**Product**
A replaceable diamond-shaped cutting insert for lathe tools, used to turn, face and profile grey cast iron.

**Who needs it and why**
- Machine shops that already own 55° holders and boring bars.
- They want more fresh corners from each insert and quick changes at the machine.

**Must fit**
- Pocket: ISO 1832 DN..1104. Walls meet at 55° and stand square to the seat.
- Inscribed circle 9.525 ±0.05 mm; thickness 4.76 ±0.13 mm.
- Lock: a pin or lever in a central, cylindrical 3.81 ±0.08 mm hole (ISO 3364), pulling with about 1,000 N toward the pocket corner.
- The holder tilts the seat about 6° to give working clearance.
- The pocket sets the size. There is no separate mass limit.

**Targets**
- At least three fresh cutting corners per insert.
- Cuts up to 2.5 mm deep at 0.25 mm feed per turn.
- Cutting speed 150 to 250 m/min, dry.
- At least 15 minutes of cutting per corner at 200 m/min.
- Fillet left in a turned shoulder: 0.6 mm radius at most.
- Finishing at 0.1 mm feed: feed ridges no higher than 5 µm.
- Changing corners on one insert moves the cutting point by no more than 0.1 mm.

**Volume and maker**
- 200,000 a year.
- Made by a powder-metallurgy tool shop.
- The volume pays for one dedicated set of forming tools, but not for finishing every surface of every insert.
- No single surface layer can be thicker than 6 µm.

---

**What the pocket leaves open**

The holder decides much of the outline: a 55° rhombus around a 9.525 mm circle, 4.76 mm thick, with square flanks and a 3.81 mm hole in the middle. I am left with the faces, the nose radius, the edges, the mouths of the hole, the material and the way it is made.

First, the load. I take 1,500 N/mm² as the specific cutting force of grey iron. The brief's heaviest cut then gives 2.5 × 0.25 × 1,500 = 940 N. Iron castings have hard skin and uneven stock, so I size for a 3 mm cut at 0.3 mm feed: 3 × 0.3 × 1,500 = 1,350 N, pressing down on the face at the nose. Feed force, thrust and the lock's pull go into the pocket walls. The edge will run at an estimated 700 to 900 °C.

**Getting more than two corners**

A rhombus has two sharp noses, so an insert that cuts on one face only gives two corners and misses the target. Both faces must cut, and each must also serve as the seat while the other works. The square flanks allow this, because the holder's 6° tilt provides the clearance. Over the thickness, that tilt draws the lower edge back by 4.76 × sin 6° = 0.5 mm, so the unused edge below stays off the work in outside turning and facing. In a bore under about 45 mm across, that edge would touch, so a small bore needs a bar with more tilt.

I could press a chip groove into both faces and still have four corners. But grey iron breaks into short chips without help, and a groove would thin the edge and take area from the seat. I keep both faces flat. The edge is then a full 90° wedge, and the seat is everything outside the hole's mouth, about 92 mm². Spread evenly, 1,350 N is 15 N/mm² there.

The pressure under the chip is much higher. If the chip bears on a strip twice the feed wide, the area is 3 × 0.6 = 1.8 mm² and the pressure is 750 N/mm². The material has to take that while hot.

**A nose between two limits**

The shoulder fillet caps the nose radius at 0.6 mm, and the ridge height sets its lower limit. Ridge height is feed squared over eight times the radius. At 0.1 mm feed, a standard 0.2 mm nose leaves 0.01 / 1.6 = 6.3 µm, which is too rough. A standard 0.8 mm nose leaves too large a fillet. The 0.4 mm nose leaves 3.1 µm and fits the shoulder. ISO 1832 lets it vary from 0.3 to 0.5 mm, and both ends still pass: 4.2 µm at the small end, a 0.5 mm fillet at the large one.

I put the same 0.4 mm on the two blunt corners. They don't cut, but a sharp corner in the die would invite cracks in both the tool and the pressed blank. Over the rounded noses the insert measures 19.7 mm.

**Material and coat**

High-speed steel softens below the expected edge temperature. A ceramic would stand the heat, but its advantage lies at higher speeds than these, and it is less tough where the lock pulls on the hole. I choose tungsten carbide with 6% cobalt. Cold, it bears over 4,000 N/mm² in compression, five times the 750 above. How much of that is left at 700 to 900 °C must still be taken from the grade's hot-strength data. More cobalt would make it tougher but softer, and abrasive iron rewards hardness.

For dry cutting I add 6 µm of AlTiN by PVD, the thickest layer the shop can lay. A thicker alumina coat from a hot process would last better at the top of the speed range, but it is beyond this plant. A gold TiN layer under 1 µm goes on last; it is blasted off the outside and stays in the bore. The layers together change any size by at most 0.014 mm, which fits inside the pocket tolerances.

**Pressed to shape, ground only where it sits**

At 200,000 a year, a carbide die with two punches and a core rod pays for itself. Pressing wants straight walls and no undercuts, which the square flanks and through bore already give. The blank shrinks about 18% in sintering, so the die measures 9.525 / 0.82 = 11.62 mm between flanks.

Grinding the flanks would place the nose more exactly, but that is four more surfaces on every insert, or 800,000 a year. I leave flanks and bore as sintered. The AlTiN takes 0.012 mm of the ±0.05 mm between flanks, so shrinkage must hold to 0.038 / 11.62, or about ±0.3 percentage points.

The faces are different. A warped face would rock on the shim and put brittle carbide in bending. Both are ground flat, from about 0.15 mm of extra stock each.

**The mouths of the bore**

Each mouth needs a lead-in for the pin. A plain chamfer down to the bore would give the punch a feather edge against the core rod, and that edge would chip. So the 45° cone starts 4.7 mm across at the face and ends 0.2 mm down on a flat ledge. The ledge runs from 4.3 mm diameter in to the bore, and a 0.1 mm blend at its root leaves a flat about 0.2 mm wide. Any pressing burr at the bore then lies below the seat. Both mouths are alike, so the pin enters either way up.

Between the mouths, 4.36 mm of straight bore remains for the lock. If a lever touches 1 mm of that height, 1,000 N gives 1,000 / 3.81 = 260 N/mm², pressing into the wall. The wall between bore and flank is at least 2.86 mm thick there, and 2.41 mm at the rim of each mouth. If only that 1 mm of height took the pull, the tension beside the bore would be 1,000 / (2 × 2.86) = 175 N/mm². Even tripled at the hole's edge, that is about a quarter of the 2,000 N/mm² such carbide bears in bending, so the wall holds.

**The last 0.03 mm**

Grinding leaves a raw edge that would chip, and a coat flakes off a sharp edge. I round the whole outer rim of both faces to 0.03 mm. That is five times the AlTiN thickness, yet under a third of the finishing feed, so the edge still cuts rather than rubs.

The order is press, sinter, grind, hone, coat, blast. The insert is one piece, with no bought parts and nothing to assemble. At the lathe, the user cleans the pocket, drops the insert over the pin onto the shim and locks it against both walls. A half turn brings the second corner; turning it over brings the other two.

**Check against the brief**

- Pocket fit: nominal sizes match at 9.525 mm, 55°, 4.76 mm and 3.81 mm. Holding the as-sintered tolerances is to be tested on first batches.
- Fresh corners: met, with four.
- 2.5 mm deep at 0.25 mm feed: not shown yet. The compression margin is a cold one, and nose strength is to be tested. At the smallest permitted nose, the feed is 0.25 / 0.3 = 83% of the radius, which is high. If noses chip, the die must be remade for a finished nose nearer 0.5 mm, where the feed is 50%.
- 150 to 250 m/min, dry: to be tested. The thin PVD coat will wear sooner toward the top speed.
- 15 minutes per corner: to be tested.
- Shoulder fillet: met, at 0.5 mm or less.
- Ridges at 0.1 mm feed: met by geometry, at 4.2 µm or less.
- Shift between corners: zero by symmetry, but sintering distortion is to be tested. I aim for 0.05 mm.
- 200,000 a year: the process suits it, with one press tool and no flank grinding.
- Mass: 470 mm³ × 14.95 g/cm³ = 7.0 g, with no limit set.

I accept three weak spots. The small nose finishes poorly at full feed: 0.25² / (8 × 0.4) = 20 µm ridges. Unground flanks mean the tool offset must be checked with each new insert. And a chipped shim leaves the nose unsupported and in bending, so it must be replaced.

design.py (build123d, millimetres) builds the pieces and their assembly, and ends with product, the parts list, where each made piece names the folder of its shop programs. Its other words: bodies: what moves as one, the first standing still; order: each copy with the way it comes from, and how far; part_of: the larger machine; carries: the load of its use; yearly: how many are made in a year; spec: the ratings, loads, sizes and flows of such a product.

FILE: design.py
"""Carbide turning insert, ISO 1832 DNMA 110404: 55 degree rhombus, flat on both sides, four cutting corners."""
from math import cos, isclose, radians, sin, tan

from build123d import *


# Flanks and faces seat in a holder's ISO 1832 DN..1104 pocket.
INSCRIBED_D = 9.525
NOSE_ANGLE = 55
THICKNESS = 4.76
CORNER_R = 0.4  # ISO 1832 corner 04 (0.3 to 0.5), drawn at its nominal size
HONE_R = 0.03  # rounding of the cutting edges

# ISO 3364 fixing hole for the holder's lock pin or lever; each mouth is a cone that blends into a flat ledge.
BORE_D = 3.81
LEDGE_D = 4.3
MOUTH_DEPTH = 0.2
MOUTH_ANGLE = 45
MOUTH_BLEND_R = 0.1

HALF_ANGLE = NOSE_ANGLE / 2
NOSE_REACH = INSCRIBED_D / 2 / sin(radians(HALF_ANGLE))
BLUNT_REACH = INSCRIBED_D / 2 / cos(radians(HALF_ANGLE))

# Centre of a nose radius, with two flanks lying along x.
NOSE_Y = INSCRIBED_D / 2 - CORNER_R
NOSE_X = NOSE_Y / tan(radians(HALF_ANGLE))

# Heaviest cut in grey iron: mm, mm a turn, N/mm2.
CUT_DEPTH = 3
CUT_FEED = 0.3
CUT_PRESSURE = 1500
CUT_FORCE = round(CUT_DEPTH * CUT_FEED * CUT_PRESSURE)


def outline():
    """The rounded rhombus, with its noses on the x axis."""
    with BuildSketch() as rhombus:
        Polygon((NOSE_REACH, 0), (0, BLUNT_REACH), (-NOSE_REACH, 0), (0, -BLUNT_REACH))
        fillet(rhombus.vertices(), CORNER_R)
    return rhombus.sketch


def body(stock=0):
    """The insert before honing, about its centre; stock is what each face carries before grinding."""
    with BuildPart() as part:
        with BuildSketch():
            add(outline())
        extrude(amount=THICKNESS / 2 + stock, both=True)
        Hole(BORE_D / 2)
        with BuildSketch(Plane.XY.offset(THICKNESS / 2 - MOUTH_DEPTH)):
            Circle(LEDGE_D / 2)
        mouth = extrude(amount=MOUTH_DEPTH + stock, taper=-MOUTH_ANGLE, mode=Mode.SUBTRACT)
        mirror(mouth, Plane.XY, mode=Mode.SUBTRACT)  # the same mouth underneath
        roots = part.edges().filter_by(GeomType.CIRCLE).filter_by(lambda edge: isclose(edge.radius, LEDGE_D / 2))
        fillet(roots, MOUTH_BLEND_R)
    return part.part


def make_insert():
    with BuildPart() as insert:
        add(body())
        flats = insert.faces().sort_by(Axis.Z)
        fillet(flats[0].outer_wire().edges() + flats[-1].outer_wire().edges(), HONE_R)
    return insert.part


if __name__ == "__main__":
    assembly = Compound(children=[
        Location((0, 0, THICKNESS / 2), (0, 0, HALF_ANGLE)) * make_insert(),  # Insert-1
    ])

product = {
    "name": "Carbide turning insert DNMA 110404",
    "yearly": 200000,
    "part_of": "lathe tool holder",
    "pieces": {"Insert": {"folder": "insert", "material": "tungsten carbide",
                          # Dark AlTiN outside; the gold TiN top layer is blasted off and stays only in the bore.
                          "finish": "#484848 pvd", "inside": "#f0c08c pvd"}},
    "bodies": {"insert": ["Insert-1"]},
    "order": [{"put": ["Insert-1"]}],
    # Main cutting force only; feed, thrust and clamping go into the holder's pocket walls
    "carries": [{"on": ["Insert-1"], "newtons": CUT_FORCE}],
    "spec": {
        "size": [2 * (NOSE_X + CORNER_R), INSCRIBED_D, THICKNESS],
        "grams": 7.0,
        "mates": [["Insert-1", "DNMG 11"]],  # a DNMA, which takes the same pocket as a DNMG
        "loads": [{"on": "Insert-1", "newtons": CUT_FORCE, "way": [0, 0, -1], "at": [NOSE_X, NOSE_Y, THICKNESS]}],
    },
}
